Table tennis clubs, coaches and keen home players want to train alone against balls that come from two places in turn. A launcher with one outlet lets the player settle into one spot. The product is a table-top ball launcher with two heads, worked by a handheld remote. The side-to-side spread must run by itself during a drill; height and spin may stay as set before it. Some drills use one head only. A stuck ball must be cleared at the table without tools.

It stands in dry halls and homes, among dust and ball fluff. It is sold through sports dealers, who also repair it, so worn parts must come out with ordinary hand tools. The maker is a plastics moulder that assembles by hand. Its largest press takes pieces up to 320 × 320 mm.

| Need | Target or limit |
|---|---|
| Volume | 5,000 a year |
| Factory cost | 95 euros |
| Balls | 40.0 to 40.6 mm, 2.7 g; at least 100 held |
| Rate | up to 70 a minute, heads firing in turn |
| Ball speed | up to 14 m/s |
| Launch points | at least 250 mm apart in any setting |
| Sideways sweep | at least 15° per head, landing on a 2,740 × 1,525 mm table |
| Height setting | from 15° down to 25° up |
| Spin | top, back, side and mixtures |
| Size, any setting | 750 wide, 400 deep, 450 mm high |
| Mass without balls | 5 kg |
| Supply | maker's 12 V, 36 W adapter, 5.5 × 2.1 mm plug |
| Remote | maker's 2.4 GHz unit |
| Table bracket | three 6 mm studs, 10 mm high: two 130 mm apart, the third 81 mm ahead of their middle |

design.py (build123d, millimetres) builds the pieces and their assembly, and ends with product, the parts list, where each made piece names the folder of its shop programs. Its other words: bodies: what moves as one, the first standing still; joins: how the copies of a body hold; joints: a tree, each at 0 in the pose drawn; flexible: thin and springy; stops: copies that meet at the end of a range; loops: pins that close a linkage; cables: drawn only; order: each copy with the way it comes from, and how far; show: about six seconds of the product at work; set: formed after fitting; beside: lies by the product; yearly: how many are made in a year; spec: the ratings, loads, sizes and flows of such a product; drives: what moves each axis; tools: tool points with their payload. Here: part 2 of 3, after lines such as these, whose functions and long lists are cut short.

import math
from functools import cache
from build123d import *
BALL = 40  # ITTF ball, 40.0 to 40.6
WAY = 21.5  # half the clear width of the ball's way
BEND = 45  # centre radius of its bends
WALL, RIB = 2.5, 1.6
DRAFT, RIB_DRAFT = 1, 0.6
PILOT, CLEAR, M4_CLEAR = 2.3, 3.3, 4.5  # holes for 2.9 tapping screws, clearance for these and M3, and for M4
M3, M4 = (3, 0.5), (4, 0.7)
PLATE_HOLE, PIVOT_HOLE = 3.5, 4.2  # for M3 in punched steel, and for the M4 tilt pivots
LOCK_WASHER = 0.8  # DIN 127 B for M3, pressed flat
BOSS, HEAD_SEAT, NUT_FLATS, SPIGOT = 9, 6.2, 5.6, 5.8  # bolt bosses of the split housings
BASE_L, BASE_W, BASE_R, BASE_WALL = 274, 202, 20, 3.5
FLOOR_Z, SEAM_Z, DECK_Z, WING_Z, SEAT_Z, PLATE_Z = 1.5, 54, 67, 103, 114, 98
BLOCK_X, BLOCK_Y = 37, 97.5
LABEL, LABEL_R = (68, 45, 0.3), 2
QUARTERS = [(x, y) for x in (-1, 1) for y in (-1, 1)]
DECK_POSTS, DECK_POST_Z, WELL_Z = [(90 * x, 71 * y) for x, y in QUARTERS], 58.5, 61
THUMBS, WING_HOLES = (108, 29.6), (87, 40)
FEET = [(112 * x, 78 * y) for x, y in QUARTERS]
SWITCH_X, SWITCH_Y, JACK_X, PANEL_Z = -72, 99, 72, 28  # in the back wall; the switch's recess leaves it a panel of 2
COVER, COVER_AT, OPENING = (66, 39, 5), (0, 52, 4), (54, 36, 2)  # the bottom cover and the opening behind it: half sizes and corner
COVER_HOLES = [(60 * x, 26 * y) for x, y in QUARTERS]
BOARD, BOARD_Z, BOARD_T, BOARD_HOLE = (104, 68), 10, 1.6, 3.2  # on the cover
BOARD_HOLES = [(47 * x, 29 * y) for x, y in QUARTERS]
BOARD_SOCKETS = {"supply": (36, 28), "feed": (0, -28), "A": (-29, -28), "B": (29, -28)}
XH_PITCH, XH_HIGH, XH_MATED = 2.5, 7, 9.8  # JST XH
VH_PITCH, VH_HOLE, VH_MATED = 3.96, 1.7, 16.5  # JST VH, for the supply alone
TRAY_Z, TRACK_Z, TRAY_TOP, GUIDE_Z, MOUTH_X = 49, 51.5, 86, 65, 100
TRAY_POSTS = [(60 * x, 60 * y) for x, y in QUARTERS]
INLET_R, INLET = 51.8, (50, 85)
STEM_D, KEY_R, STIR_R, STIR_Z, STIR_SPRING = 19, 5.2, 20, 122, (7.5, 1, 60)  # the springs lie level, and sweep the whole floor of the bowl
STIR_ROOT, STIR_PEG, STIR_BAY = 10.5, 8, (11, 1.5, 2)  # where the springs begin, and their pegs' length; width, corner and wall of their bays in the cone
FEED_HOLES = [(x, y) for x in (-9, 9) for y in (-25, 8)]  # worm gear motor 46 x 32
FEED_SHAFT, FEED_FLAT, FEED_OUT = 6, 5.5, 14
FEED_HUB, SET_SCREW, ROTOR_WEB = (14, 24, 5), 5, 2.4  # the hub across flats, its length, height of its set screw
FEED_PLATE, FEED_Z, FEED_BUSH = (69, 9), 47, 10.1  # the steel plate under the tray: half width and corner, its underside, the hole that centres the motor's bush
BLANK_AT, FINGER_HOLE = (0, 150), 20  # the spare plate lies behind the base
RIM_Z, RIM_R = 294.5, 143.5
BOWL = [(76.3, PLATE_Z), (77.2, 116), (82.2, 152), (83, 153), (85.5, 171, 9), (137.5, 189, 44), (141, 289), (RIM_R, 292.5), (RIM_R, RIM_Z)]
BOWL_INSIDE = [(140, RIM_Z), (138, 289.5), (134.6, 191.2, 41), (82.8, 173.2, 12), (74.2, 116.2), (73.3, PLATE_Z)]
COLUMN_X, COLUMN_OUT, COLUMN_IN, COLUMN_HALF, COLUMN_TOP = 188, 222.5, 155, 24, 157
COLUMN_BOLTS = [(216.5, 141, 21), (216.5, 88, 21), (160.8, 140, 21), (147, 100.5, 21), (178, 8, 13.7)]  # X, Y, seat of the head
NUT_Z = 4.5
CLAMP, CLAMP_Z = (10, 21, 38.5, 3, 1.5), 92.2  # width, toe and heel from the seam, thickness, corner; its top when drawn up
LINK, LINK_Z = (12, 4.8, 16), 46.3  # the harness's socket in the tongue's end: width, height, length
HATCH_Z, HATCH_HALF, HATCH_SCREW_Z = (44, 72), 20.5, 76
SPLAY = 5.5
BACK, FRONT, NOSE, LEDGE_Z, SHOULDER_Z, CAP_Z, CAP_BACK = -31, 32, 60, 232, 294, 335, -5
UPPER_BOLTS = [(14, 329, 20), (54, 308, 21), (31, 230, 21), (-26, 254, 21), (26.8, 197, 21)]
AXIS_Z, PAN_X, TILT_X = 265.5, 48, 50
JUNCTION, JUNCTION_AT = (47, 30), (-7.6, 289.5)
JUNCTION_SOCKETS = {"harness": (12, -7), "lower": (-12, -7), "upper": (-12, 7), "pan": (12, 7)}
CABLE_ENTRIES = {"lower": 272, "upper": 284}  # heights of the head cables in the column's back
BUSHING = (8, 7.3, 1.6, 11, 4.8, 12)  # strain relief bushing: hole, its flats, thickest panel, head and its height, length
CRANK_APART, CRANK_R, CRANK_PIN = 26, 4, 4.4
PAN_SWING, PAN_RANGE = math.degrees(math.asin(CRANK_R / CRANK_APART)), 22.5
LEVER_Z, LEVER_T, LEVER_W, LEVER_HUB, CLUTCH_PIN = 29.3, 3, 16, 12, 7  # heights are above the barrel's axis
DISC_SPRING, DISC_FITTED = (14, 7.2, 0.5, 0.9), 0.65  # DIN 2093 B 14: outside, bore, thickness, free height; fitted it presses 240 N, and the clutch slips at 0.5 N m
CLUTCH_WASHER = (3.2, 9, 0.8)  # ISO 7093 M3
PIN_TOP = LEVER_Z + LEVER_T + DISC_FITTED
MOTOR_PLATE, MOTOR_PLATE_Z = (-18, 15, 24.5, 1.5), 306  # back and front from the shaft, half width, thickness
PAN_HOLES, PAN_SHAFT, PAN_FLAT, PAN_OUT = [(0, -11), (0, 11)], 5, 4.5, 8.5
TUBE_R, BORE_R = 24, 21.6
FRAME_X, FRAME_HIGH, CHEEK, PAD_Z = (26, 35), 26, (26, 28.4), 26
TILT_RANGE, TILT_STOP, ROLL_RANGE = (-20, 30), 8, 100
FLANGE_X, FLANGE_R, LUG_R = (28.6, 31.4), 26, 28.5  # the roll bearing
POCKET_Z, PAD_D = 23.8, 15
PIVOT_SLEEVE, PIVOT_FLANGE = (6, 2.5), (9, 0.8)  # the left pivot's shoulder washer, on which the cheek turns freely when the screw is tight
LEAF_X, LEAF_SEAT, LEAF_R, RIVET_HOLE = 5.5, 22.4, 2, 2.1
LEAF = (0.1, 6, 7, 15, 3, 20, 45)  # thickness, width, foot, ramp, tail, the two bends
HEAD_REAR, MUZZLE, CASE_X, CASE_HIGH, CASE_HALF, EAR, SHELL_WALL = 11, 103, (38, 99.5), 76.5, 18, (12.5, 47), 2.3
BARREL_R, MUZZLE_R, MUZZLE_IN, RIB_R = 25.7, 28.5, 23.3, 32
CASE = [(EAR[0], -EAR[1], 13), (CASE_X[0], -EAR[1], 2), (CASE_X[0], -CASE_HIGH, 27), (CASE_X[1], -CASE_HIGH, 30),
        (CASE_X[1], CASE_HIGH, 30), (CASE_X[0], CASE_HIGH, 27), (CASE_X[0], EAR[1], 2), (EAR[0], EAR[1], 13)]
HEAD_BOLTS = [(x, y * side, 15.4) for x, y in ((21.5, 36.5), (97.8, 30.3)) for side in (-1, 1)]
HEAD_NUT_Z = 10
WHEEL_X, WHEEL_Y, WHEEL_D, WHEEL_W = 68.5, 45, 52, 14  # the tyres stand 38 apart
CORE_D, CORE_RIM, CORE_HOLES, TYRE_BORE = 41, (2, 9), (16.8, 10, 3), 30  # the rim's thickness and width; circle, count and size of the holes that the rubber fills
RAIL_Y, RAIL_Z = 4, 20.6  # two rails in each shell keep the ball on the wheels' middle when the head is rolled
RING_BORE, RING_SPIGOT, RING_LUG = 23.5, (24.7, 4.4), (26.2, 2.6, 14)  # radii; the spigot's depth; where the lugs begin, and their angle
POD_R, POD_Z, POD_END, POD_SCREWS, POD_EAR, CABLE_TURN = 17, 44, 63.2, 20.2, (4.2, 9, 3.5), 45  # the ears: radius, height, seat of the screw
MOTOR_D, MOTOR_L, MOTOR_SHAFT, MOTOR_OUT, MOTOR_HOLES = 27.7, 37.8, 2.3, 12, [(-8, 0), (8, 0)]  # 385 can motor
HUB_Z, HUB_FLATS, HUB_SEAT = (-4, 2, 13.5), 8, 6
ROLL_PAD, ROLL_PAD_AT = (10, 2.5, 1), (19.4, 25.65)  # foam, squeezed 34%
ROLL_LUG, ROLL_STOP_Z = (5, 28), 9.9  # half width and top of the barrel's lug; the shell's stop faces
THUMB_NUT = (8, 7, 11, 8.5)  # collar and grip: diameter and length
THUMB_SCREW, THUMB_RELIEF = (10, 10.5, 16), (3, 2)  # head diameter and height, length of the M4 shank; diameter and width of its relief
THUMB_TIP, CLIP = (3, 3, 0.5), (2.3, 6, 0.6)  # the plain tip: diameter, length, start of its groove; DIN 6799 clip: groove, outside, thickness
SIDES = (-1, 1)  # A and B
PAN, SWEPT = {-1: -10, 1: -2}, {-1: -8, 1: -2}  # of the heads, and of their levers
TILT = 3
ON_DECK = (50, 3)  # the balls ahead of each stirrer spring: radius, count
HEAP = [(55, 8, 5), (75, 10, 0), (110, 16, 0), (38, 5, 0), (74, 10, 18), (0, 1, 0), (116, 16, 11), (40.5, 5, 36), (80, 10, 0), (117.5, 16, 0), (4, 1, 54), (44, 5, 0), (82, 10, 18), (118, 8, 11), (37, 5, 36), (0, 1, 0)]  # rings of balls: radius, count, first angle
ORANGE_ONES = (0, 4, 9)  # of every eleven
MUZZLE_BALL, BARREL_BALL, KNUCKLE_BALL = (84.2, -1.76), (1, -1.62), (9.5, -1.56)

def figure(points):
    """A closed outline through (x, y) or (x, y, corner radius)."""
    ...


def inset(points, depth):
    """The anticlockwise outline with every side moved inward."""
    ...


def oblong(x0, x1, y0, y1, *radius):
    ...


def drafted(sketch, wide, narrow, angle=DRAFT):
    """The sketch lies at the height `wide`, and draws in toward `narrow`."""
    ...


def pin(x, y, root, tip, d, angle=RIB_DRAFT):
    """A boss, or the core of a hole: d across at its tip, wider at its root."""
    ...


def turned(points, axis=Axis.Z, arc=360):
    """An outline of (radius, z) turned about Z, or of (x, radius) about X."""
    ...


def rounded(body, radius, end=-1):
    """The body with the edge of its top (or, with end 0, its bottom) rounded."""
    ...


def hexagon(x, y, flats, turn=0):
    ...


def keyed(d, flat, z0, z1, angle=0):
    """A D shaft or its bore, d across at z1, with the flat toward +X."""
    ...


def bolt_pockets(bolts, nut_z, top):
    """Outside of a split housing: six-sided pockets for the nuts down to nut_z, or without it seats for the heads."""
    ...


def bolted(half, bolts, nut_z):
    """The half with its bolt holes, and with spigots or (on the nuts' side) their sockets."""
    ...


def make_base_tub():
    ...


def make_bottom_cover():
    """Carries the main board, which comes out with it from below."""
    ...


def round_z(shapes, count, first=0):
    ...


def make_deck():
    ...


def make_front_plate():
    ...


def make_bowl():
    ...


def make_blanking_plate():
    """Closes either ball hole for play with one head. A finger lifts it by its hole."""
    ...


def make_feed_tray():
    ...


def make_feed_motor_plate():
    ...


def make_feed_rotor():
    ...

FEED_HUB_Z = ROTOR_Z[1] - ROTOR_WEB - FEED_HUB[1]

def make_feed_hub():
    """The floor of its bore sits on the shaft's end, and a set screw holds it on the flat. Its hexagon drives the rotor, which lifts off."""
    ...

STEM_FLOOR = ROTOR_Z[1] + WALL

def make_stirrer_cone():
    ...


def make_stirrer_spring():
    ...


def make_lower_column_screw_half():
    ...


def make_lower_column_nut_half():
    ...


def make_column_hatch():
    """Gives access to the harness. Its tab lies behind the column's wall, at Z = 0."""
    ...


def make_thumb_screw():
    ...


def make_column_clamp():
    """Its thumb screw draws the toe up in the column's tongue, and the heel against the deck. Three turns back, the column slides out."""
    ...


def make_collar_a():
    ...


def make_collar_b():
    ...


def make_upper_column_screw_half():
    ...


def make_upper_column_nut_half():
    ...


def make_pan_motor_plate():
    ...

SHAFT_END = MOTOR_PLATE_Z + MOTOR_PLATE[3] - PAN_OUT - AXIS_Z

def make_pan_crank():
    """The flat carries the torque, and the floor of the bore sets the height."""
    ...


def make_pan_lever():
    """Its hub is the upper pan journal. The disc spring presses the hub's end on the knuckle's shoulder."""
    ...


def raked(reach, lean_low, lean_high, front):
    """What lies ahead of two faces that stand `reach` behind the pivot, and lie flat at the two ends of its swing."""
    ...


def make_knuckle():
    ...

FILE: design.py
def barrel_hollow():
    """All that the rear slide forms: the bore, the slots that hold the pivots' hexagons, and the ball spring's seat."""
    with BuildPart() as hollow:
        add(Plane.YZ * pin(0, 0, -40, FLANGE_X[1] + 1, 2 * BORE_R - 0.5, 0.5))
        add(drafted(figure([(-40, -3.85), (2.02, -3.47), (4.04, 0), (2.02, 3.47), (-40, 3.85)]), -POCKET_Z, POCKET_Z, 0))
        end = LEAF_X + LEAF[2] + 1  # the seat runs out from here, clear of the spring's ramp
        extrude(figure([(-40, 15), (end + 9, 15), (end + 9, LEAF_SEAT - 1.4), (end, LEAF_SEAT), (-40, LEAF_SEAT)]), LEAF[1] / 2 + 0.2, both=True)
    return hollow.part


def rivet_hole():
    return Plane.XZ * pin(LEAF_X + LEAF[2] / 2, 0, -50, -LEAF_SEAT, RIVET_HOLE, 0)


def make_barrel():
    with BuildPart() as barrel:
        add(turned([(-7.5, 0), (FLANGE_X[1], 0), (FLANGE_X[1], BORE_R - 1), (FLANGE_X[1] - 0.25, FLANGE_R), (FLANGE_X[0] + 0.15, FLANGE_R), (FLANGE_X[0], TUBE_R), (-7.5, TUBE_R)], Axis.X))
        pad = [(PAD_D / 2 + 0.4, 0), (PAD_D / 2, PAD_Z - 0.8), (PAD_D / 2 - 0.8, PAD_Z), (0, PAD_Z)]
        add(turned(pad + [(r, -z) for r, z in pad[:0:-1]]))  # the thumb nut clamps the knuckle's cheek straight on this pad
        extrude(raked(TILT_STOP, *TILT_RANGE, MUZZLE), 40, both=True, mode=Mode.INTERSECT)
        add(drafted(oblong(FLANGE_X[0] + 0.2, FLANGE_X[1] - 0.3, -ROLL_LUG[0], ROLL_LUG[0]), TUBE_R, ROLL_LUG[1]))  # stops the roll
        add([barrel_hollow(), rivet_hole(), pin(0, 0, -40, 40, PIVOT_HOLE, 0)], mode=Mode.SUBTRACT)
    return barrel.part


def make_ball_spring():
    """Its foot lies on Z = 0."""
    thick, wide, foot, ramp, tail, rise, fall = LEAF
    with BuildPart() as leaf:
        with BuildSketch(Plane.XZ):
            with BuildLine():
                first = Line((0, thick / 2), (foot, thick / 2))
                bend = JernArc(first @ 1, first % 1, LEAF_R + thick / 2, rise)
                slope = PolarLine(bend @ 1, ramp, rise)
                crest = JernArc(slope @ 1, slope % 1, LEAF_R + thick / 2, -fall)
                PolarLine(crest @ 1, tail, rise - fall)
            trace(line_width=thick)
        extrude(amount=wide / 2, both=True)
        with Locations((foot / 2, 0)):
            Hole(RIVET_HOLE / 2)
    return leaf.part


def make_thumb_nut():
    collar_d, collar_l, grip_d, grip_l = THUMB_NUT
    end = collar_l + grip_l
    with BuildPart() as nut:
        add(turned([(2, 0), (collar_d / 2 - 0.3, 0), (collar_d / 2, 0.3), (collar_d / 2, collar_l), (grip_d / 2 - 0.5, collar_l), (grip_d / 2, collar_l + 0.5),
                    (grip_d / 2, end - 0.5), (grip_d / 2 - 0.5, end), (2, end)]))
    return nut.part


# ---------------------------------------------------------------- head

POD_BOSSES = [(WHEEL_X + way * POD_SCREWS, -WHEEL_Y) for way in (-1, 1)]


def pod_plan():
    """The motor pod with its two screw ears."""
    with BuildSketch() as plan:
        Circle(POD_R)
        SlotCenterToCenter(2 * POD_SCREWS, 2 * POD_EAR[0])
        fillet([v for v in plan.vertices() if abs(v.X) < POD_R and v.Y], 3)
    return plan.sketch


@cache
def shell_skin(nuts):
    rib = FLANGE_X[0] - 2.4, FLANGE_X[1] + 2.4
    tube = [(HEAD_REAR, 0), (MUZZLE, 0), (MUZZLE, MUZZLE_IN - 0.2), (MUZZLE - 0.35, MUZZLE_R), (MUZZLE - 5.5, MUZZLE_R, 0.8), (MUZZLE - 5.8, BARREL_R + 0.8), (MUZZLE - 7.2, BARREL_R + 0.8),
            (MUZZLE - 7.5, MUZZLE_R - 0.5, 0.9), (MUZZLE - 10, MUZZLE_R - 0.5, 1), (MUZZLE - 10.5, BARREL_R), (rib[1] + 1, BARREL_R), (rib[1], RIB_R, 1.5), (rib[0], RIB_R, 1.5),
            (rib[0] - 1, MUZZLE_R), (HEAD_REAR + 0.6, MUZZLE_R, 1)]
    with BuildPart() as skin:
        add(turned(tube, Axis.X))
        split(bisect_by=Plane.XY)
        add(rounded(drafted(figure(CASE), 0, CASE_HALF), 3))
        add([drafted(oblong(x - 5, MUZZLE - 0.4, y - 5.2, y + 5.2, 3), 0, CASE_HALF + 0.6) for x, y, _ in HEAD_BOLTS[2:]])
        add(Pos(WHEEL_X, -WHEEL_Y) * drafted(pod_plan(), CASE_HALF - 1, POD_Z, 0.5))
        add(pin(WHEEL_X, -WHEEL_Y, POD_Z, CASE_HALF, MOTOR_D + 0.8), mode=Mode.SUBTRACT)  # the motor's well
        add([pin(x, y, POD_Z, POD_Z - 9, PILOT, 0) for x, y in POD_BOSSES], mode=Mode.SUBTRACT)
        add(bolt_pockets(HEAD_BOLTS, nuts * HEAD_NUT_Z, CASE_HALF + 1), mode=Mode.SUBTRACT)
    return skin.part


def head_shell(nuts):
    inside, bearing = CASE_HALF - SHELL_WALL, TUBE_R + 0.15
    groove, (spigot, deep) = (FLANGE_X[0] - 0.1, FLANGE_X[1] + 0.1), RING_SPIGOT
    bore = [(HEAD_REAR - 1, 0), (MUZZLE + 1, 0), (MUZZLE + 1, spigot + 0.15), (MUZZLE - deep - 0.15, spigot + 0.15), (MUZZLE - deep - 0.2, MUZZLE_IN),
            (groove[1] + 0.1, MUZZLE_IN), (groove[1], LUG_R + 0.3), (groove[0], LUG_R + 0.3), (groove[0] - 0.1, bearing), (groove[0] - 3.2, bearing), (groove[0] - 3.4, 25.4),
            (HEAD_REAR + 2.8, 25.4), (HEAD_REAR + 2.6, bearing), (HEAD_REAR - 1, bearing)]
    with BuildPart() as room:
        add(drafted(figure(inset(CASE, SHELL_WALL)), -1, inside))
        add(drafted(oblong(groove[0] - 2.4, groove[1] + 2.4, -RIB_R, RIB_R), inside + 1, -2, RIB_DRAFT), mode=Mode.SUBTRACT)  # two ribs carry the roll bearing all round
        add(drafted(oblong(groove[0] - 0.1, groove[1] + 0.1, -RIB_R - 1, RIB_R + 1), -1, inside, RIB_DRAFT))
        for x0, x1 in ((groove[1] + 1, WHEEL_X - 20), (WHEEL_X + 20, CASE_X[1])):
            add([drafted(oblong(x0, x1, y - 1.05, y + 1.05), inside + 1, -2, RIB_DRAFT) for y in (-24.3, 24.3)], mode=Mode.SUBTRACT)  # lead the ball to the wheels
        add([pin(x, y, inside + 1, -2, BOSS) for x, y, _ in HEAD_BOLTS], mode=Mode.SUBTRACT)
        add(turned(bore, Axis.X))
        (x, z), size = ROLL_PAD_AT, ROLL_PAD[0]
        add(drafted(oblong(x - size / 2 - 0.3, x + size / 2 + 0.3, -size / 2 - 0.3, size / 2 + 0.3), 20, z))  # the roll pad's seat
        add(drafted(oblong(MUZZLE - deep - 0.25, MUZZLE - RING_LUG[1] + 0.2, -3.5, 3.5), 20, RING_LUG[0] + 0.2))  # takes the spin ring's lug
        add([pin(x, y, inside - 1, POD_Z - 10.5, 3.2) for x, y in POD_BOSSES])
    with BuildPart() as shell:
        add(shell_skin(nuts))
        add(room.part, mode=Mode.SUBTRACT)
        rail = Plane.XZ * figure([(groove[1] + 0.5, MUZZLE_IN), (groove[1] + 0.6, RAIL_Z + 1.6), (groove[1] + 12, RAIL_Z), (WHEEL_X - 3, RAIL_Z), (WHEEL_X, MUZZLE_IN)])
        for y in (-RAIL_Y, RAIL_Y):
            extrude(Pos(0, y, 0) * rail, RIB / 2, both=True)
        if not nuts:
            add([drafted(oblong(groove[0] - 1, groove[1] + 1, *sorted((y * 24.6, y * 27.6))), inside + 0.5, ROLL_STOP_Z) for y in (-1, 1)])  # the roll stops
        add(pin(WHEEL_X, -WHEEL_Y, inside, CASE_HALF, 10.1, 0), mode=Mode.SUBTRACT)  # centres the motor's boss
        add([pin(WHEEL_X + x, y - WHEEL_Y, inside, CASE_HALF, 2.8, 0) for x, y in MOTOR_HOLES], mode=Mode.SUBTRACT)
    return bolted(shell.part, HEAD_BOLTS, nuts * HEAD_NUT_Z)


def make_head_shell_left():
    return head_shell(True)


def make_head_shell_right():
    return head_shell(False)


CAP_HIGH, CABLE_Z = POD_END - POD_Z, 14.4  # the cable leaves behind the motor, where its stop has room, and not at the cap's seam
CABLE_STOP = (4.6, 11.8, 27)  # diameter of its sleeve; where it begins and ends, from the motor's axis


def cap_skin():
    with BuildPart() as skin:
        add(rounded(pin(0, 0, 0, CAP_HIGH, 2 * POD_R - 0.8), 1.5))
        add(drafted(pod_plan(), -21, POD_EAR[1], RIB_DRAFT).rotate(Axis.Z, -CABLE_TURN))
        split(bisect_by=Plane.XY)
        add(round_z([pin(POD_SCREWS, 0, CAP_HIGH, POD_EAR[2], 5.7)], 2, -CABLE_TURN), mode=Mode.SUBTRACT)
    return skin.part


def cable_hole():
    return Plane.YZ * pin(0, CABLE_Z, 10, 50, CABLE_STOP[0], 0)


def make_pod_cap():
    with BuildPart() as cap:
        add(cap_skin())
        add([pin(0, 0, 0, CAP_HIGH - 2, MOTOR_D + 1), cable_hole()], mode=Mode.SUBTRACT)
        add(round_z([pin(POD_SCREWS, 0, 0, POD_EAR[2], CLEAR)], 2, -CABLE_TURN), mode=Mode.SUBTRACT)
    return cap.part


def ring_windows():
    """The steel that forms the front of each lug passes through these."""
    (spigot, _), (lug, start, arc) = RING_SPIGOT, RING_LUG
    return round_z([turned([(spigot - 0.15, 3), (spigot - 0.05, -start), (lug + 0.1, -start), (lug + 0.2, 3)], arc=arc + 2)], 2)


def make_spin_ring():
    """Wider inside than the muzzle, so that the ball meets no step. The shells close round its two lugs."""
    (spigot, deep), (lug, start, arc) = RING_SPIGOT, RING_LUG
    with BuildPart() as ring:
        add(turned([(RING_BORE, 0), (RING_BORE + 0.05, -deep), (spigot - 0.05, -deep), (spigot, 0), (MUZZLE_R, 0), (MUZZLE_R - 0.1, 2, 0.6), (RING_BORE + 0.2, 2)]))
        add(round_z([turned([(spigot - 0.5, -start), (spigot - 0.5, -deep), (lug - 0.05, -deep), (lug, -start)], arc=arc)], 2))
        add(ring_windows(), mode=Mode.SUBTRACT)
        add(round_z([turned([(24.9, 1.6), (26.9, 1.6), (27, 2.1), (24.8, 2.1)], arc=20)], 4, 45), mode=Mode.SUBTRACT)  # the marks for mixed spins
    return ring.part


def make_roll_pad():
    with BuildPart() as pad:
        with BuildSketch():
            RectangleRounded(ROLL_PAD[0], ROLL_PAD[0], ROLL_PAD[2])
        extrude(amount=ROLL_PAD[1])
    return pad.part


HUB_BORE, HUB_DRILL, HUB_TAP = MOTOR_SHAFT - 0.02, 2.2, (6, 7.5)  # pressed on the shaft; depths of the M3 thread and of its drill
HUB_DEEP, HUB_CHAMFER = HUB_Z[2] - CASE_HALF + MOTOR_OUT, 0.6


def make_wheel_hub():
    """Pressed home on the loose motor, whose shaft is backed at its rear end. It then passes through the shell's hole."""
    (end, shoulder, top), (tapped, drilled), (thread, pitch) = HUB_Z, HUB_TAP, M3
    seat, corner, core = HUB_SEAT / 2 - 0.015, HUB_FLATS / math.sqrt(3), (thread - pitch) / 2
    with BuildPart() as hub:
        add(drafted(hexagon(0, 0, HUB_FLATS), end, top, 0))
        add(turned([(0, end), (seat - 0.3, end), (seat, end + 0.3), (seat, shoulder), (corner - HUB_CHAMFER, shoulder), (corner + 1, shoulder + HUB_CHAMFER + 1),
                    (corner + 1, top - HUB_CHAMFER - 1), (corner - HUB_CHAMFER, top), (0, top)]), mode=Mode.INTERSECT)
        add([pin(0, 0, end, end + tapped, thread, 0), turned([(0, end), (core, end), (core, end + drilled), (0, end + drilled + core * math.tan(math.radians(31)))])], mode=Mode.SUBTRACT)
        floor = top - HUB_DEEP
        add(turned([(0, top), (0, floor), (HUB_DRILL / 2, floor), (HUB_DRILL / 2, floor + 0.5), (HUB_BORE / 2, floor + 0.5), (HUB_BORE / 2, top - 0.3), (HUB_BORE / 2 + 0.3, top)]), mode=Mode.SUBTRACT)
    return hub.part


def core_skin():
    r, (thick, wide), (end, shoulder, _) = CORE_D / 2, CORE_RIM, HUB_Z
    rim = [(r - thick - 0.05, 1), (r - thick + 0.05, wide / 2), (r - 0.08, wide / 2)]
    with BuildPart() as skin:
        add(turned([(0, end - 0.3), (5, end - 0.3), (5.2, -1), *[(x, -z) for x, z in rim], (r, 0), *rim[::-1], (6.3, 1), (6.2, shoulder + 3), (0, shoulder + 3)]))
        add(drafted(hexagon(0, 0, HUB_FLATS + 0.2), shoulder + 3, shoulder, RIB_DRAFT), mode=Mode.SUBTRACT)
    return skin.part


def make_wheel_core():
    """Slips on the hub, whose hexagon drives it; one screw frees it. The tyre wraps its T rim and fills the holes under it."""
    circle, count, d = CORE_HOLES
    with BuildPart() as core:
        add(core_skin())
        Hole(HUB_SEAT / 2)
        with PolarLocations(circle, count):
            Hole(d / 2)
    return core.part


def make_tyre():
    """40 Shore A, bonded to the core."""
    r, half = WHEEL_D / 2, WHEEL_W / 2
    with BuildPart() as tyre:
        add(turned([(TYRE_BORE / 2 - 0.2, 0), (TYRE_BORE / 2, -half), (r, -half, 1), (r, half, 1), (TYRE_BORE / 2, half)]))
        add(make_wheel_core(), mode=Mode.SUBTRACT)
    return tyre.part


# ---------------------------------------------------------------- boards

def make_main_board():
    with BuildPart() as board:
        with BuildSketch():
            Rectangle(*BOARD)
            with Locations(*BOARD_HOLES):
                Circle(BOARD_HOLE / 2, mode=Mode.SUBTRACT)
            with Locations(BOARD_SOCKETS["supply"]), GridLocations(VH_PITCH, 0, 2, 1):
                Circle(VH_HOLE / 2, mode=Mode.SUBTRACT)
        extrude(amount=BOARD_T)
    return board.part


def make_junction_board():
    with BuildPart() as board:
        with BuildSketch():
            Rectangle(*JUNCTION)
        extrude(amount=BOARD_T)
    return board.part


# ---------------------------------------------------------------- bought parts

def pan_head(d, length, head=5.6, high=2.4, point=0.36):
    """ISO 7045, or with a long point a tapping screw."""
    with BuildPart() as screw:
        add(turned([(0, -length), (max(d / 2 - point, 0.3), -length), (d / 2, point - length), (d / 2, 0), (head / 2, 0), (head / 2, high, high * 0.55), (0, high)]))
        add([drafted(oblong(-a, a, -b, b), high, high * 0.4, 0) for a, b in ((head / 4, 0.3), (0.3, head / 4))], mode=Mode.SUBTRACT)
    return screw.part


def tapping(length):
    return pan_head(2.9, length, 5.5, 2.4, 2.3)


def nut(d, flats, high):
    return drafted(hexagon(0, 0, flats), 0, high, 0) - pin(0, 0, 0, high, d, 0)


def washer(bore, outside, thick):
    return pin(0, 0, 0, thick, outside, 0) - pin(0, 0, 0, thick, bore, 0)


def make_lock_nut():
    return nut(3, 5.5, 2.4) + Pos(0, 0, 2.4) * washer(3, 5.2, 1.6)


def make_lock_washer():
    return washer(3.1, 6.2, LOCK_WASHER) - drafted(oblong(0, 4, -0.13, 0.13), 0, LOCK_WASHER, 0)


def make_set_screw():
    return turned([(0, -SET_SCREW), (1.5, -SET_SCREW), (2, 0.5 - SET_SCREW), (2, 0), (0, 0)]) - drafted(hexagon(0, 0, 2), -1.5, 0, 0)


def make_rivet():
    """As set: its flange lies outside the barrel, and its end is rolled over on the ball spring."""
    grip = TUBE_R - LEAF_SEAT + LEAF[0]
    return turned([(0.7, 0.3), (0.7, -grip - 0.4), (1.4, -grip - 0.4, 0.2), (1.4, -grip), (1, -grip), (1, 0), (1.5, 0), (1.5, 0.3)])


def make_clip():
    groove, outside, thick = CLIP
    return washer(groove, outside, thick) - drafted(figure([(0, -0.95), (1, -0.95), (outside, -2), (outside, 2), (1, 0.95), (0, 0.95)]), 0, thick, 0)


def make_disc_spring():
    """As fitted."""
    outside, bore, thick, _ = DISC_SPRING
    return turned([(outside / 2, 0), (outside / 2, thick), (bore / 2, DISC_FITTED), (bore / 2, DISC_FITTED - thick)])


def make_bushing():
    """Its head lies on the column's back, at Z = 0, and its ridges grip the cable."""
    hole, flats, panel, head, high, length = BUSHING
    with BuildPart() as bushing:
        add(turned([(0, high - length), (hole / 2 - 0.9, high - length), (hole / 2 + 0.5, -panel - 0.1), (hole / 2 - 0.1, -panel - 0.1), (hole / 2 - 0.1, 0), (0, 0)]))
        Box(2 * hole, flats - 0.2, 2 * length, mode=Mode.INTERSECT)
        add(rounded(pin(0, 0, 0, high, head, 0) & drafted(oblong(-head, head, -flats / 2 - 1.2, flats / 2 + 1.2), 0, high, 0), 0.8))
        Hole(1.8)
    return bushing.part


def make_cable_stop():
    """Moulded on the cable: a flange that takes the pull inside the cap, and a barbed sleeve that eases the bend outside."""
    d, start, end = CABLE_STOP
    with BuildPart() as stop:
        add(drafted(oblong(-2.5, 2.5, -4, 4, 1), start, start + 2, 0))
        add(turned([(0, start), (d / 2 - 0.05, start), (d / 2 - 0.05, POD_R - 0.2), (d / 2 + 0.35, POD_R - 0.2), (d / 2 - 0.2, end), (0, end)]))
        Hole(1.8)
    return stop.part


def make_tilt_bolt():
    return drafted(hexagon(0, 0, 7), 0, 2.8, 0) + pin(0, 0, 0, -16, 4, 0)


def make_pivot_washer():
    return washer(PIVOT_HOLE, *PIVOT_SLEEVE) + Pos(0, 0, PIVOT_SLEEVE[1]) * washer(PIVOT_HOLE, *PIVOT_FLANGE)


def make_pivot_screw():
    return turned([(0, -8), (2, -8), (2, 0), (3.8, 0), (3.8, 0.4), (2.9, 1.6), (1.5, 2.2), (0, 2.2)]) - drafted(hexagon(0, 0, 2.5), 0.9, 3, 0)


def make_wheel_motor():
    with BuildPart() as motor:
        add(rounded(pin(0, 0, 5.5 - MOTOR_L, 0, MOTOR_D, 0), 0.9))
        add([pin(0, 0, -MOTOR_L, -5, MOTOR_D - 1, 0), pin(0, 0, -MOTOR_L - 2.5, 2, 10, 0)])
        with Locations(*[(x * MOTOR_D * 0.33, 0, -MOTOR_L - 2.5) for x in (-1, 1)]):
            Box(0.4, 2.8, 5)  # terminals
        add([pin(0, 0, -3, 3, MOTOR_SHAFT + 0.04, 0), *[pin(x, y, -3, 0, 2.5, 0) for x, y in MOTOR_HOLES]], mode=Mode.SUBTRACT)
    return motor.part


def make_wheel_motor_shaft():
    return turned([(0, -2.9), (MOTOR_SHAFT / 2, -2.9), (MOTOR_SHAFT / 2, MOTOR_OUT - 0.7), (MOTOR_SHAFT / 2 - 0.2, MOTOR_OUT), (0, MOTOR_OUT)])


def make_feed_motor():
    with BuildPart() as motor:
        add([drafted(oblong(-16, 16, -31.5, 14.5, 3), -25, 0, 0), pin(0, 0, 0, 0.8, 10, 0)])
        add([Plane.XZ * pin(0, -12.5, 31, 62.5, 24.4, 0), Plane.XZ * pin(0, -12.5, 31, 65, 9.8, 0)])
        with Locations((-8, -66, -12.5), (8, -66, -12.5)):
            Box(0.5, 8, 2.8)  # terminals
        add([pin(0, 0, -25, 1, FEED_SHAFT + 0.1, 0), *[pin(x, y, -5, 0, 3, 0) for x, y in FEED_HOLES]], mode=Mode.SUBTRACT)
    return motor.part


def make_feed_motor_shaft():
    return pin(0, 0, -25, 3, FEED_SHAFT - 0.02, 0) + keyed(FEED_SHAFT - 0.02, FEED_FLAT - 0.01, 3, FEED_OUT).rotate(Axis.Z, 90)


def make_pan_motor():
    """A flat spur gearbox with a 300 can on its back; the shaft points to -Z."""
    with BuildPart() as motor:
        add([drafted(oblong(-13, 24.5, -15, 15, 6), 0, 11, 0), pin(0, 0, -1.2, 0, 8, 0), rounded(pin(12, 0, 11, 23.3, 24.4, 0), 1)])
        with Locations((-2, -4, 14), (-2, 4, 14)):
            Box(6, 2, 0.4)  # terminals
        add([pin(0, 0, -2, 9, PAN_SHAFT + 0.1, 0), *[pin(x, y, 0, 6, 3, 0) for x, y in PAN_HOLES]], mode=Mode.SUBTRACT)
    return motor.part


def make_pan_motor_shaft():
    return pin(0, 0, -1.5, 8.9, PAN_SHAFT, 0) + keyed(PAN_SHAFT, PAN_FLAT, -1.5, -PAN_OUT)


def xh_body(poles, z0, z1, tight=0):
    half = XH_PITCH * (poles - 1) / 2 + 1.6 + tight / 2
    return drafted(oblong(-half, half, -2.05, 2.05), z0, z1, 0) + drafted(oblong(-0.8, 0.8, 2, 2.9), z0 + 1, z1, 0)  # with its key


def xh_socket(poles):
    half = XH_PITCH * (poles - 1) / 2 + 2.45
    return drafted(oblong(-half, half, -2.85, 2.85), 0, XH_HIGH, 0) - xh_body(poles, 2.3, XH_MATED)


def xh_plug(poles):
    return xh_body(poles, 2.3, XH_MATED, 0.08)


def make_supply_header():
    """A base with two square posts, and the wall that the plug's latch hooks on."""
    with BuildPart() as header:
        add([drafted(oblong(-3.93, 3.93, -4.8, 2), 0, 3.2, 0), drafted(oblong(-2.73, 2.73, 2, 3.7), 0, 9.4, 0)])
        add([drafted(oblong(x - 0.57, x + 0.57, -0.57, 0.57), 3.2, 10.9, 0) for x in (-VH_PITCH / 2, VH_PITCH / 2)])
    return header.part


def make_supply_plug():
    with BuildPart() as plug:
        add([drafted(oblong(-3.93, 3.93, -4.8, 1.95), 3.2, VH_MATED, 0), drafted(oblong(-2, 2, 1.9, 4.8), 9.5, 11, 0), drafted(oblong(-2, 2, 3.75, 4.8), 6, 14, 0)])
        add([drafted(oblong(x - 0.54, x + 0.54, -0.54, 0.54), 3.2, 11.2, 0) for x in (-VH_PITCH / 2, VH_PITCH / 2)], mode=Mode.SUBTRACT)
    return plug.part


def link_nose(tight=0):
    return drafted(oblong(-5.2 - tight, 5.2 + tight, -1.7, 1.7), -5, 2, 0) - drafted(oblong(4, 6, 1, 2), -5, 2, 0)  # with its key

def make_column_socket():
    """Its ears lie on both sides of the tongue's end wall, whose outside is at Z = 0."""
    wide, high, length = LINK
    with BuildPart() as socket:
        add(drafted(oblong(-wide / 2, wide / 2, -high / 2, high / 2), 1.5 - length, 1.5, 0))
        add([drafted(oblong(-wide / 2 - 2, wide / 2 + 2, -high / 2, high / 2), z, z + 1.5, 0) for z in (0, -WALL - 1.7)])
        add(link_nose(), mode=Mode.SUBTRACT)
    return socket.part


def make_column_plug():
    wide, high, length = LINK
    return link_nose(0.04) + drafted(oblong(-wide / 2, wide / 2, -high / 2, high / 2), 1.5, length / 2, 0)


def make_switch():
    with BuildPart() as switch:
        add([drafted(oblong(-10.5, 10.5, -7.5, 7.5), 0, 2, 0), drafted(oblong(-9.5, 9.5, -6.35, 6.35), -11, 0, 0)])
        extrude(Plane.XZ * figure([(-8.3, 2), (8.3, 2), (8.3, 5), (-8.3, 3)]), 5, both=True)
        with Locations((-3.5, 0, -14), (3.5, 0, -14)):
            Box(0.8, 4.8, 6.2)  # terminals
    return switch.part


def make_jack():
    return turned([(0, -13), (3.25, -13), (3.25, -8), (4, -8), (4, 0), (5, 0), (5, 2), (2.8, 2), (2.8, -7), (1, -7), (1, 1), (0, 1)])


def make_foot():
    return turned([(0, -FLOOR_Z), (8.4, -FLOOR_Z), (10, 0), (0, 0)])


def make_ball():
    with BuildPart() as ball:
        Sphere(BALL / 2)
    return ball.part


# ---------------------------------------------------------------- places

FLIP = Rot(180, 0, 0)
UPRIGHT = Rot(-90, 0, 0)  # a piece drawn with Z up, in a frame whose Y is up
LOWERS = [Rot(0, 0, 90 - 90 * s) * Location(Plane.XZ) for s in SIDES]
COLLARS = [Pos(s * COLUMN_X, 0, 0) * Rot(0, 0, s * SPLAY) for s in SIDES]
UPPERS = [at * Location(Plane((0, 0, 0), x_dir=(0, -1, 0), z_dir=(-1, 0, 0))) for at in COLLARS]
KNUCKLES = [at * Pos(PAN_X, AXIS_Z, 0) * Rot(0, PAN[s], 0) for s, at in zip(SIDES, UPPERS)]
LEVERS = [at * Pos(PAN_X, AXIS_Z, 0) * Rot(0, SWEPT[s], 0) * UPRIGHT for s, at in zip(SIDES, UPPERS)]
HEADS = [at * Pos(TILT_X, 0, 0) * Rot(0, 0, TILT) for at in KNUCKLES]
SHELLS = [at * turn for at in HEADS for turn in (Location(), FLIP)]  # left and right of A, left and right of B
WHEELS = [at * Pos(WHEEL_X, -WHEEL_Y, 0) for at in SHELLS]
MOTORS = [at * Pos(0, 0, CASE_HALF) * FLIP for at in WHEELS]
CAPS = [at * Pos(0, 0, POD_Z) * Rot(0, 0, 180 + CABLE_TURN) for at in WHEELS]
PAN_DRIVES = [at * Pos(PAN_X - CRANK_APART, AXIS_Z, 0) * UPRIGHT for at in UPPERS]
PAN_MOTORS = [at * Pos(0, 0, SHAFT_END + PAN_OUT) for at in PAN_DRIVES]
CRANK_TURNS = [Rot(0, 0, 180 + SWEPT[s] + math.degrees(math.asin(CRANK_APART * math.sin(math.radians(SWEPT[s])) / CRANK_R))) for s in SIDES]
JUNCTIONS = [at * Location(Plane((JUNCTION_AT[0] + BOARD_T, JUNCTION_AT[1], 0), x_dir=(0, 0, 1), z_dir=(-1, 0, 0))) for at in UPPERS]
MAIN = Pos(COVER_AT) * Pos(0, 0, BOARD_Z)
ON_MAIN = {name: MAIN * Pos(*at, BOARD_T) for name, at in BOARD_SOCKETS.items()}
ON_JUNCTIONS = [{name: board * Pos(*at, BOARD_T) for name, at in JUNCTION_SOCKETS.items()} for board in JUNCTIONS]
TWO_POLES = [ON_MAIN["feed"], *[on[name] for on in ON_JUNCTIONS for name in ("lower", "pan")]]
THREE_POLES = [on["upper"] for on in ON_JUNCTIONS]  # so that a head's two leads can't be swapped
FOUR_POLES = [ON_MAIN["A"], ON_MAIN["B"], *[on["harness"] for on in ON_JUNCTIONS]]
BUSHINGS = [at * Pos(BACK, y, 0) * Rot(0, -90, 0) for at in UPPERS for y in CABLE_ENTRIES.values()]
LINKS = [at * Pos(MOUTH_X, LINK_Z, 0) * Rot(0, -90, 0) for at in LOWERS]
THUMBS_AT = [Pos(THUMBS[0] * x, THUMBS[1] * y, 0) * Rot(0, 0, 90 - 90 * y) for x, y in QUARTERS]
BACK_WALL = Pos(0, BASE_W / 2, SEAM_Z) * Rot(-90 - DRAFT, 0, 0) * Pos(0, SEAM_Z - PANEL_Z, 0)
SWITCH_AT = Pos(SWITCH_X, SWITCH_Y, PANEL_Z) * Rot(-90, 0, 0)
FEED_HUB_AT = Pos(0, 0, FEED_HUB_Z)
LEAVES = [at * Pos(LEAF_X, LEAF_SEAT, 0) * Rot(90, 0, 0) for at in HEADS]
LABEL_AT = Pos(0, -BLOCK_Y, WELL_Z) * Rot(90 - DRAFT, 0, 0) * Pos(0, DECK_Z - WELL_Z + LABEL[1] / 2 + 0.5, 0)


def heap():
    """The balls in the bowl: the lowest lie on the deck, and each of the rest sinks at its place until it meets the bowl or a ball below."""
    (r, count), wall = ON_DECK, figure(BOWL + BOWL_INSIDE)
    ahead, step = math.degrees(math.asin((BALL + STIR_SPRING[0]) / 2 / r)), 2 * math.degrees(math.asin(BALL / 2 / r))
    balls = [tuple(Vector(0, r, PLATE_Z + BALL / 2).rotate(Axis.Z, half + ahead + k * step)) for k in range(count) for half in (0, 180)]
    for r, count, first in HEAP:
        floor = RIM_Z + BALL
        while floor > SEAT_Z and (gap := wall.distance_to((r, floor, 0)) - BALL / 2) > 0.002:
            floor -= gap
        for k in range(count):
            x, y = (r * f(math.radians(first + 360 * k / count)) for f in (math.cos, math.sin))
            balls.append((x, y, max([floor] + [c + math.sqrt(BALL ** 2 - apart ** 2) for a, b, c in balls if (apart := math.hypot(x - a, y - b)) < BALL])))
    return balls


def queue(column, upper):
    """The balls that wait in a column, from the tray's outlet to the knuckle."""
    level, play = TRACK_Z + WAY, WAY - BALL / 2 - 0.02
    on_bend = lambda x, y, turns: [Vector(x, y) + Vector(BEND + play).rotate(Axis.Z, turn) for turn in turns]
    lower = [Vector(MOUTH_X + 5.3, level - play), *on_bend(COLUMN_X - BEND, level + BEND, (-87, -35.5)), Vector(COLUMN_X - play, 130.5), Vector(COLUMN_X - play, 170.6)]
    return [column * Pos(at) for at in lower] + [upper * Pos(at) for at in [Vector(-play, 210.7), *on_bend(BEND, AXIS_Z - BEND, (140.5,))]]


def point(place, *at):
    return [round(v, 3) for v in (place * Pos(*at)).position]


def way(place, *along):
    return [round(v, 5) for v in (place * Pos(*along)).position - place.position]


IN_BOWL = [Pos(at) for at in heap()]
QUEUES = [queue(*pair) for pair in zip(LOWERS, UPPERS)]
IN_HEADS = [at * Pos(*ball, 0) for ball, places in ((MUZZLE_BALL, HEADS), (BARREL_BALL, HEADS), (KNUCKLE_BALL, KNUCKLES)) for at in places]
BALLS = [("Orange", at) for at in IN_HEADS + QUEUES[0]] + [("White", at) for at in QUEUES[1]] + [("Orange" if k % 11 in ORANGE_ONES else "White", at) for k, at in enumerate(IN_BOWL)]

if __name__ == "__main__":
    m3x30, m3x6, m3_nut, lock_washer = pan_head(3, 30), pan_head(3, 6), make_lock_nut(), make_lock_washer()
    tapper, ball = tapping(9.5), make_ball()
    copies = lambda piece, places: [at * piece for at in places]
    assembly = Compound(children=[
        Location() * make_base_tub(),  # Base tub-1
        Location() * make_deck(),  # Deck-1
        LABEL_AT * make_front_plate(),  # Front plate-1
        Location() * make_bowl(),  # Bowl-1
        Pos(*BLANK_AT, 0) * Rot(0, 0, 90 - sum(INLET) / 2) * Pos(-20, -48, 0) * make_blanking_plate(),  # Blanking plate-1
        *copies(make_foot(), [Pos(*at, FLOOR_Z) for at in FEET]),  # Foot
        *copies(tapper, [Pos(*at, WELL_Z) for at in DECK_POSTS]),  # Deck screw
        *copies(make_thumb_screw(), [at * Pos(0, 0, WING_Z) for at in THUMBS_AT]),  # Thumb screw
        *copies(make_column_clamp(), [at * Pos(0, 0, CLAMP_Z - CLAMP[3]) for at in THUMBS_AT]),  # Column clamp
        *copies(make_clip(), [at * Pos(0, 0, WING_Z - THUMB_SCREW[2] - THUMB_TIP[2] - CLIP[2] - 0.025) * Rot(0, 0, -90) for at in THUMBS_AT]),  # Thumb screw clip
        Location() * make_feed_tray(),  # Feed tray-1
        *copies(tapping(13), [Pos(*at, TRACK_Z) for at in TRAY_POSTS]),  # Tray screw
        Pos(0, 0, FEED_Z) * make_feed_motor(),  # Feed motor-1
        Pos(0, 0, FEED_Z) * make_feed_motor_shaft(),  # Feed motor shaft-1
        Pos(0, 0, FEED_Z) * make_feed_motor_plate(),  # Feed motor plate-1
        *copies(lock_washer, [Pos(*at, TRAY_Z) for at in FEED_HOLES]),  # Feed lock washer
        *copies(m3x6, [Pos(*at, TRAY_Z + LOCK_WASHER) for at in FEED_HOLES]),  # Feed motor screw
        FEED_HUB_AT * make_feed_hub(),  # Feed hub-1
        FEED_HUB_AT * Pos(0, FEED_FLAT - FEED_SHAFT / 2 + SET_SCREW, FEED_HUB[2]) * Rot(-90, 0, 0) * make_set_screw(),  # Hub set screw-1
        Location() * make_feed_rotor(),  # Feed rotor-1
        Location() * make_stirrer_cone(),  # Stirrer cone-1
        Pos(0, 0, STEM_FLOOR) * pan_head(4, 12, 8, 3.1, 0.48),  # Stirrer screw-1
        *copies(make_stirrer_spring(), [Rot(0, 0, turn) * Pos(0, STIR_ROOT, STIR_Z) * UPRIGHT for turn in (0, 180)]),  # Stirrer spring
        Pos(COVER_AT) * make_bottom_cover(),  # Bottom cover-1
        *copies(tapper, [Pos(COVER_AT) * Pos(at) * FLIP for at in COVER_HOLES]),  # Cover screw
        MAIN * make_main_board(),  # Main board-1
        *copies(tapper, [MAIN * Pos(*at, BOARD_T) for at in BOARD_HOLES]),  # Board screw
        SWITCH_AT * make_switch(),  # Power switch-1
        BACK_WALL * Pos(JACK_X, 0, 0) * make_jack(),  # Supply socket-1
        BACK_WALL * Pos(JACK_X, 0, -BASE_WALL - 4) * nut(8, 13, 4),  # Socket nut-1
        *copies(make_junction_board(), JUNCTIONS),  # Junction board
        ON_MAIN["supply"] * make_supply_header(),  # Supply header-1
        ON_MAIN["supply"] * make_supply_plug(),  # Supply plug-1
        *copies(xh_socket(2), TWO_POLES),  # Two-pole socket
        *copies(xh_plug(2), TWO_POLES),  # Two-pole plug
        *copies(xh_socket(3), THREE_POLES),  # Three-pole socket
        *copies(xh_plug(3), THREE_POLES),  # Three-pole plug
        *copies(xh_socket(4), FOUR_POLES),  # Four-pole socket
        *copies(xh_plug(4), FOUR_POLES),  # Four-pole plug
        *copies(make_column_socket(), LINKS),  # Column socket
        *copies(make_column_plug(), LINKS),  # Column plug
        *copies(make_bushing(), BUSHINGS),  # Cable bushing
        *copies(make_lower_column_screw_half(), LOWERS),  # Lower column screw half
        *copies(make_lower_column_nut_half(), LOWERS),  # Lower column nut half
        *copies(m3x30, [at * Pos(*bolt) for at in LOWERS for bolt in COLUMN_BOLTS]),  # Lower column bolt
        *copies(m3_nut, [at * Pos(x, y, -NUT_Z) * FLIP * Rot(0, 0, 30) for at in LOWERS for x, y, _ in COLUMN_BOLTS]),  # Lower column nut
        *copies(make_column_hatch(), [at * Pos(COLUMN_OUT - WALL - 0.12, 0, 0) * Rot(0, 90, 0) for at in LOWERS]),  # Column hatch
        *copies(tapper, [at * Pos(COLUMN_OUT, HATCH_SCREW_Z, 0) * Rot(0, 90, 0) for at in LOWERS]),  # Hatch screw
        COLLARS[0] * make_collar_a(),  # Collar A-1
        COLLARS[1] * make_collar_b(),  # Collar B-1
        *copies(make_upper_column_screw_half(), UPPERS),  # Upper column screw half
        *copies(make_upper_column_nut_half(), UPPERS),  # Upper column nut half
        *copies(m3x30, [at * Pos(*bolt) for at in UPPERS for bolt in UPPER_BOLTS]),  # Upper column bolt
        *copies(m3_nut, [at * Pos(x, y, -NUT_Z) * FLIP * Rot(0, 0, 30) for at in UPPERS for x, y, _ in UPPER_BOLTS]),  # Upper column nut
        *copies(make_pan_motor_plate(), [at * Pos(0, 0, -MOTOR_PLATE[3]) for at in PAN_MOTORS]),  # Pan motor plate
        *copies(make_pan_motor(), PAN_MOTORS),  # Pan motor
        *copies(make_pan_motor_shaft(), [at * turn for at, turn in zip(PAN_MOTORS, CRANK_TURNS)]),  # Pan motor shaft
        *copies(lock_washer, [at * Pos(*hole, -MOTOR_PLATE[3]) * FLIP for at in PAN_MOTORS for hole in PAN_HOLES]),  # Pan lock washer
        *copies(m3x6, [at * Pos(*hole, -MOTOR_PLATE[3] - LOCK_WASHER) * FLIP for at in PAN_MOTORS for hole in PAN_HOLES]),  # Pan motor screw
        *copies(make_pan_crank(), [at * turn for at, turn in zip(PAN_DRIVES, CRANK_TURNS)]),  # Pan crank
        *copies(make_pan_lever(), LEVERS),  # Pan lever
        *copies(make_disc_spring(), [at * Pos(0, 0, LEVER_Z + LEVER_T) for at in LEVERS]),  # Clutch spring
        *copies(washer(*CLUTCH_WASHER), [at * Pos(0, 0, PIN_TOP) for at in LEVERS]),  # Clutch washer
        *copies(tapper, [at * Pos(0, 0, PIN_TOP + CLUTCH_WASHER[2]) for at in LEVERS]),  # Lever screw
        *copies(make_knuckle(), KNUCKLES),  # Knuckle
        *copies(make_barrel(), HEADS),  # Barrel
        *copies(make_ball_spring(), LEAVES),  # Ball spring
        *copies(make_rivet(), [at * Pos(LEAF[2] / 2, 0, LEAF_SEAT - TUBE_R) * FLIP for at in LEAVES]),  # Spring rivet
        *copies(make_tilt_bolt(), [at * Pos(0, 0, -POCKET_Z) for at in HEADS]),  # Tilt bolt
        *copies(make_thumb_nut(), [at * FLIP * Pos(0, 0, CHEEK[1]) for at in HEADS]),  # Thumb nut
        *copies(nut(4, 7, 2), [at * Pos(0, 0, POCKET_Z - 2) for at in HEADS]),  # Pivot nut
        *copies(make_pivot_washer(), [at * Pos(0, 0, PAD_Z) for at in HEADS]),  # Pivot washer
        *copies(make_pivot_screw(), [at * Pos(0, 0, PAD_Z + PIVOT_SLEEVE[1] + PIVOT_FLANGE[1]) for at in HEADS]),  # Pivot screw
        *copies(make_head_shell_left(), SHELLS[::2]),  # Head shell left
        *copies(make_head_shell_right(), SHELLS[1::2]),  # Head shell right
        *copies(m3x30, [at * Pos(*bolt) for at in SHELLS[1::2] for bolt in HEAD_BOLTS]),  # Head bolt
        *copies(m3_nut, [at * Pos(x, y, HEAD_NUT_Z) * Rot(0, 0, 30) for at in HEADS for x, y, _ in HEAD_BOLTS]),  # Head nut
        *copies(make_roll_pad(), [at * Pos(ROLL_PAD_AT[0], 0, ROLL_PAD_AT[1]) * FLIP for at in SHELLS]),  # Roll pad
        *copies(make_spin_ring(), [at * Pos(MUZZLE, 0, 0) * Rot(0, 90, 0) for at in HEADS]),  # Spin ring
        *copies(make_wheel_motor(), MOTORS),  # Wheel motor
        *copies(make_wheel_motor_shaft(), MOTORS),  # Wheel motor shaft
        *copies(pan_head(2.5, 5, 5, 2.1, 0.3), [at * Pos(*hole, SHELL_WALL) for at in MOTORS for hole in MOTOR_HOLES]),  # Wheel motor screw
        *copies(make_wheel_hub(), WHEELS),  # Wheel hub
        *copies(make_wheel_core(), WHEELS),  # Wheel core
        *copies(make_tyre(), WHEELS),  # Tyre
        *copies(washer(3.2, 7, 0.5), [at * Pos(0, 0, HUB_Z[0] - 0.3) * FLIP for at in WHEELS]),  # Wheel washer
        *copies(lock_washer, [at * Pos(0, 0, HUB_Z[0] - 0.8) * FLIP for at in WHEELS]),  # Wheel lock washer
        *copies(m3x6, [at * Pos(0, 0, HUB_Z[0] - 0.8 - LOCK_WASHER) * FLIP for at in WHEELS]),  # Wheel screw
        *copies(make_cable_stop(), [at * Pos(0, 0, CABLE_Z) * Rot(0, 90, 0) for at in CAPS]),  # Cable stop
        *copies(make_pod_cap(), CAPS),  # Pod cap
        *copies(tapper, [at * Pos(*boss, POD_Z + POD_EAR[2]) for at in SHELLS for boss in POD_BOSSES]),  # Pod screw
        *copies(ball, [at for colour, at in BALLS if colour == "Orange"]),  # Orange ball
        *copies(ball, [at for colour, at in BALLS if colour == "White"]),  # White ball
    ])


def made(name, material, finish, **more):
    return {name: {"folder": name.lower().replace(" ", "_"), "material": material, "finish": finish, **more}}


def unit(names, bought, material, finish, grams, holes=(), depth=0, d=3, pitch=0.5):
    threads = [{"male": False, "d": d, "pitch": pitch, "from": [x, y, 0], "to": [x, y, depth]} for x, y in holes]
    return {name: {"bought": bought, "material": material, "finish": finish, "grams": weight, **({"threads": threads} if holes and not k else {})} for k, (name, weight) in enumerate(zip(names, grams))}


def some(name, first, count=1):
    return [f"{name}-{first + k}" for k in range(count)]


def put(names, along=None, travel=40, **more):
    return {"put": names if isinstance(names, list) else [names], **({"from": along, "travel": travel} if along else {}), **more}


def lead(body, place, at, along):
    return [body, point(place, *at), way(place, *along)]


def ball_name(place):
    k = next(k for k, (_, at) in enumerate(BALLS) if at is place)
    return f"{BALLS[k][0]} ball-{[colour for colour, _ in BALLS[:k + 1]].count(BALLS[k][0])}"


def fed(ball, s, lower, upper):
    """The step that pushes a ball up its column from the tongue's mouth."""
    level, gone = TRACK_Z + WAY, lambda p: abs(p.X) - p.Y + p.Z
    bend = lambda at, x, y, first, sense: [(at * Pos(Vector(x, y) + Vector(BEND + 0.4).rotate(Axis.Z, first + sense * k * 22.5))).position for k in range(5)]
    line = [Vector(s * (MOUTH_X - BALL), 0, level), Vector(s * MOUTH_X, 0, level), *bend(lower, COLUMN_X - BEND, level + BEND, -90, 1), *bend(upper, BEND, AXIS_Z - BEND, 180, -1)]
    back = [ball.position] + [p for p in line[::-1] if gone(p) < gone(ball.position) - 3]
    return put(ball_name(ball), path=[list(b - a) for a, b in zip(back, back[1:])])


GLOSS, MATT = "#0c0c0d gloss plastic", "#1c1c1e matt plastic"
UP, DOWN = [0, 0, 1], [0, 0, -1]
SOCKETS = {"Main board-1": ["Supply header-1", "Two-pole socket-1", *some("Four-pole socket", 1, 2)],
           **{f"Junction board-{n}": [*some("Two-pole socket", 2 * n, 2), f"Three-pole socket-{n}", f"Four-pole socket-{n + 2}"] for n in (1, 2)}}
PLUGS = {board: [name.replace("socket", "plug").replace("header", "plug") for name in names] for board, names in SOCKETS.items()}
WHEEL_PARTS = ["Wheel motor shaft", "Wheel hub", "Wheel core", "Tyre", "Wheel washer", "Wheel lock washer", "Wheel screw"]
bodies = {"frame": ["Base tub-1"], "rotor": ["Feed motor shaft-1", "Feed hub-1", "Hub set screw-1", "Feed rotor-1", "Stirrer cone-1", "Stirrer screw-1", *some("Stirrer spring", 1, 2),
                                             *map(ball_name, IN_BOWL[:2 * ON_DECK[1] + HEAP[0][1]])]}  # the springs push the two lowest layers of balls round
joints = [{"name": "feed", "type": "hinge", "on": "frame", "moves": "rotor", "at": [0, 0, FEED_Z], "axis": UP}]
drives = [{"joint": "feed", "by": ["Feed motor-1", "Feed motor shaft-1"], "rated": 1, "peak": 1.2, "speed": 48}]  # the peak is what the driver's current limit allows
joins = [["Front plate-1", "Deck-1", "glue"], ["Power switch-1", "Base tub-1", "snap"],
         ["Bowl-1", "Deck-1", "snap"],  # a bayonet with detents
         *[[name, "Base tub-1", "glue"] for name in some("Foot", 1, 4)], *[[name, "Stirrer cone-1", "glue"] for name in some("Stirrer spring", 1, 2)],
         *[[socket, board, "solder"] for board, names in SOCKETS.items() for socket in names],
         *[[plug, socket, "press"] for board in SOCKETS for plug, socket in zip(PLUGS[board], SOCKETS[board])]]  # the plugs' locks
loops, stops, tools, cables, sides_built = [], [], [], [], []
for i, (s, tag) in enumerate(zip(SIDES, "AB")):
    n, head, upper, lower = i + 1, HEADS[i], UPPERS[i], LOWERS[i]
    bodies[f"crank {tag}"] = [f"Pan motor shaft-{n}", f"Pan crank-{n}"]
    bodies[f"lever {tag}"] = [f"Pan lever-{n}"]
    bodies[f"knuckle {tag}"] = [f"Knuckle-{n}", f"Clutch spring-{n}", f"Clutch washer-{n}", f"Lever screw-{n}", f"Orange ball-{n + 4}"]  # waiting balls move with the piece that they lie in
    bodies[f"barrel {tag}"] = [f"{name}-{n}" for name in ("Barrel", "Ball spring", "Spring rivet", "Tilt bolt", "Thumb nut", "Pivot nut", "Pivot washer", "Pivot screw")] + [f"Orange ball-{n + 2}"]
    bodies[f"ball {tag}"] = [f"Orange ball-{n}"]
    bodies[f"head {tag}"] = [name for piece, count in (("Head shell left", 1), ("Head shell right", 1), ("Spin ring", 1), ("Head bolt", 4), ("Head nut", 4), ("Roll pad", 2), ("Wheel motor", 2),
                                                       ("Wheel motor screw", 4), ("Cable stop", 2), ("Pod cap", 2), ("Pod screw", 4)) for name in some(piece, count * i + 1, count)]
    joints += [{"name": f"crank {tag}", "type": "hinge", "on": "frame", "moves": f"crank {tag}", "at": point(PAN_MOTORS[i], 0, 0, 0), "axis": UP},
               {"name": f"sweep {tag}", "type": "hinge", "on": "frame", "moves": f"lever {tag}", "at": point(LEVERS[i], 0, 0, LEVER_Z), "axis": UP, "range": [end * (PAN_SWING + 0.02) - SWEPT[s] for end in (-1, 1)]},
               {"name": f"pan {tag}", "type": "hinge", "on": f"lever {tag}", "moves": f"knuckle {tag}", "at": point(LEVERS[i], 0, 0, LEVER_Z), "axis": UP,
                "range": [end * PAN_RANGE - PAN[s] for end in (-1, 1)], "holds_by": [f"Clutch spring-{n}", f"Pan lever-{n}"]},
               {"name": f"tilt {tag}", "type": "hinge", "on": f"knuckle {tag}", "moves": f"barrel {tag}", "at": point(head, 0, 0, 0), "axis": way(head, 0, 0, 1),
                "range": [end - TILT for end in TILT_RANGE], "holds_by": [f"Thumb nut-{n}", f"Knuckle-{n}"]},
               {"name": f"roll {tag}", "type": "hinge", "on": f"barrel {tag}", "moves": f"head {tag}", "at": point(head, FLANGE_X[0], 0, 0), "axis": way(head, 1, 0, 0),
                "range": [-ROLL_RANGE, ROLL_RANGE], "holds_by": [f"Roll pad-{2 * n}", f"Barrel-{n}"]},
               {"name": f"ball {tag}", "type": "slide", "on": f"head {tag}", "moves": f"ball {tag}", "at": point(head, *MUZZLE_BALL, 0), "axis": way(head, 1, 0, 0), "range": [0, 250], "loose": True}]  # the ball's flight
    loops += [{"between": [f"lever {tag}", f"crank {tag}"], "type": "slot", "at": point(PAN_DRIVES[i] * CRANK_TURNS[i], CRANK_R, 0, LEVER_Z + 1.5), "axis": UP, "along": way(LEVERS[i], 1, 0, 0)}]
    stops += [{"joint": f"pan {tag}", "at": end * PAN_RANGE - PAN[s], "between": [f"Knuckle-{n}", f"Upper column {half} half-{n}"]} for end, half in ((-1, "screw"), (1, "nut"))]
    stops += [{"joint": f"tilt {tag}", "at": end - TILT, "between": [f"Barrel-{n}", f"Knuckle-{n}"]} for end in TILT_RANGE]
    stops += [{"joint": f"roll {tag}", "at": end * ROLL_RANGE, "between": [f"Barrel-{n}", f"Head shell right-{n}"]} for end in (-1, 1)]
    drives += [{"joint": f"crank {tag}", "by": [f"Pan motor-{n}", f"Pan motor shaft-{n}"], "rated": 0.2, "peak": 0.5, "speed": 120}]
    tools += [{"on": f"Spin ring-{n}", "at": point(head, MUZZLE, 0, 0), "payload_kg": 0.0027}]
    joins += [[f"Pan crank-{n}", f"Pan motor shaft-{n}", "press"], [f"Spring rivet-{n}", f"Ball spring-{n}", "stake"], [f"Column plug-{n}", f"Column socket-{n}", "press"]]
    shells_built = []
    for k, where, hand in ((2 * i + 1, "lower", "left"), (2 * i + 2, "upper", "right")):
        wheel, out, into = f"{where} wheel {tag}", way(SHELLS[k - 1], 0, 0, 1), way(SHELLS[k - 1], 0, 0, -1)
        bodies[wheel] = [f"{name}-{k}" for name in WHEEL_PARTS]
        joints += [{"name": wheel, "type": "hinge", "on": f"head {tag}", "moves": wheel, "at": point(WHEELS[k - 1], 0, 0, 0), "axis": into}]
        drives += [{"joint": wheel, "by": [f"Wheel motor-{k}", f"Wheel motor shaft-{k}"], "rated": 0.008, "peak": 0.012, "speed": 9500 * 6}]  # the peak is what the head's current limit allows
        joins += [[f"Wheel hub-{k}", f"Wheel motor shaft-{k}", "press"], [f"Cable stop-{k}", f"Pod cap-{k}", "snap"], [f"Tyre-{k}", f"Wheel core-{k}", "overmould"], [f"Roll pad-{k}", f"Head shell {hand}-{n}", "glue"]]
        shells_built += [{"group": wheel, "steps": [put(f"Wheel core-{k}"), put(f"Tyre-{k}", out, 20)]}]  # pressed and cured round the core in its mould
        shells_built += [{"group": f"{where} motor {tag}", "steps": [put([f"Wheel motor-{k}", f"Wheel motor shaft-{k}"]), put(f"Wheel hub-{k}", into, 15)]},
                         {"group": f"{where} cap {tag}", "steps": [put(f"Pod cap-{k}"), put(f"Cable stop-{k}", path=[way(CAPS[k - 1], -14, 0, 0), way(CAPS[k - 1], 0, 0, -25)])]}]  # its lead gets its plug afterwards
        shells_built += [{"group": f"{hand} shell {tag}", "steps": [
            put(f"Head shell {hand}-{n}"), put(f"@{where} motor {tag}", out, 60), put(some("Wheel motor screw", 2 * k - 1, 2), into, 30),
            put(f"@{wheel}", into, 30), put(f"Wheel washer-{k}", into, 15), put(f"Wheel lock washer-{k}", into, 15), put(f"Wheel screw-{k}", into, 15),
            put(f"@{where} cap {tag}", out, 30), put(some("Pod screw", 2 * k - 1, 2), out, 30), put(f"Roll pad-{k}", into, 40)]}]
    left, right, rear, across = way(head, 0, 0, 1), way(head, 0, 0, -1), way(head, -1, 0, 0), way(upper, 0, 0, 1)
    sides_built += [
        *shells_built,
        {"group": f"pan drive {tag}", "steps": [put(f"Pan motor plate-{n}"), put([f"Pan motor-{n}", f"Pan motor shaft-{n}"], UP, 20), put(some("Pan lock washer", 2 * i + 1, 2), DOWN, 15),
                                                put(some("Pan motor screw", 2 * i + 1, 2), DOWN, 20), put(f"Pan crank-{n}", DOWN, 20)]},
        {"group": f"junction {tag}", "steps": [put(f"Junction board-{n}"), *[put(names[f"Junction board-{n}"], way(upper, -1, 0, 0), 15) for names in (SOCKETS, PLUGS)]]},
        {"group": f"head {tag}", "steps": [
            put(f"Barrel-{n}"), put(f"Ball spring-{n}", rear, 45), put(f"Spring rivet-{n}", way(head, 0, 1, 0), 10), put(f"Pivot nut-{n}", rear, 20), put(f"Knuckle-{n}", way(KNUCKLES[i], -1, 0, 0), 40),
            put(f"Tilt bolt-{n}", path=[way(head, 0, 0, 32), way(head, 60, 0, 0)]), put(f"Thumb nut-{n}", right, 20), put(f"Pivot washer-{n}", left, 10), put(f"Pivot screw-{n}", left, 20),
            *[put(f"{name}-{n}", UP, 20) for name in ("Pan lever", "Clutch spring", "Clutch washer", "Lever screw")],
            put(f"@left shell {tag}", left, 50), put(f"Spin ring-{n}", right, 40), put(f"@right shell {tag}", right, 50), put(some("Head nut", 4 * i + 1, 4), left, 20), put(some("Head bolt", 4 * i + 1, 4), right, 45),
            put(f"@pan drive {tag}", UP, 20)]},  # a second hand holds it there until its plate has entered the column's rail
        {"group": f"column {tag}", "steps": [
            put(f"Upper column nut half-{n}"), put(f"Collar {tag}-1", across, 70), put(f"@junction {tag}", across, 60), put(some("Cable bushing", 2 * i + 1, 2), across, 20),
            put(f"@head {tag}", across, 90), put(f"Upper column screw half-{n}", across, 90),
            put(some("Upper column nut", 5 * i + 1, 5), way(upper, 0, 0, -1), 40), put(some("Upper column bolt", 5 * i + 1, 5), across, 60),
            put(f"Lower column nut half-{n}", way(lower, 0, 0, -1), 60), put([f"Column hatch-{n}", f"Column socket-{n}"], way(lower, 0, 0, 1), 50), put(f"Lower column screw half-{n}", way(lower, 0, 0, 1), 60),
            put(some("Lower column nut", 5 * i + 1, 5), way(lower, 0, 0, -1), 30), put(some("Lower column bolt", 5 * i + 1, 5), way(lower, 0, 0, 1), 40), put(f"Hatch screw-{n}", [s, 0, 0], 20),
            put(f"Column plug-{n}", [-s, 0, 0], 15),
            *[fed(ball, s, lower, upper) for ball in [IN_HEADS[i + 2], IN_HEADS[i + 4], *QUEUES[i][::-1]]]]}]  # in use it is the rotor that pushes these balls up
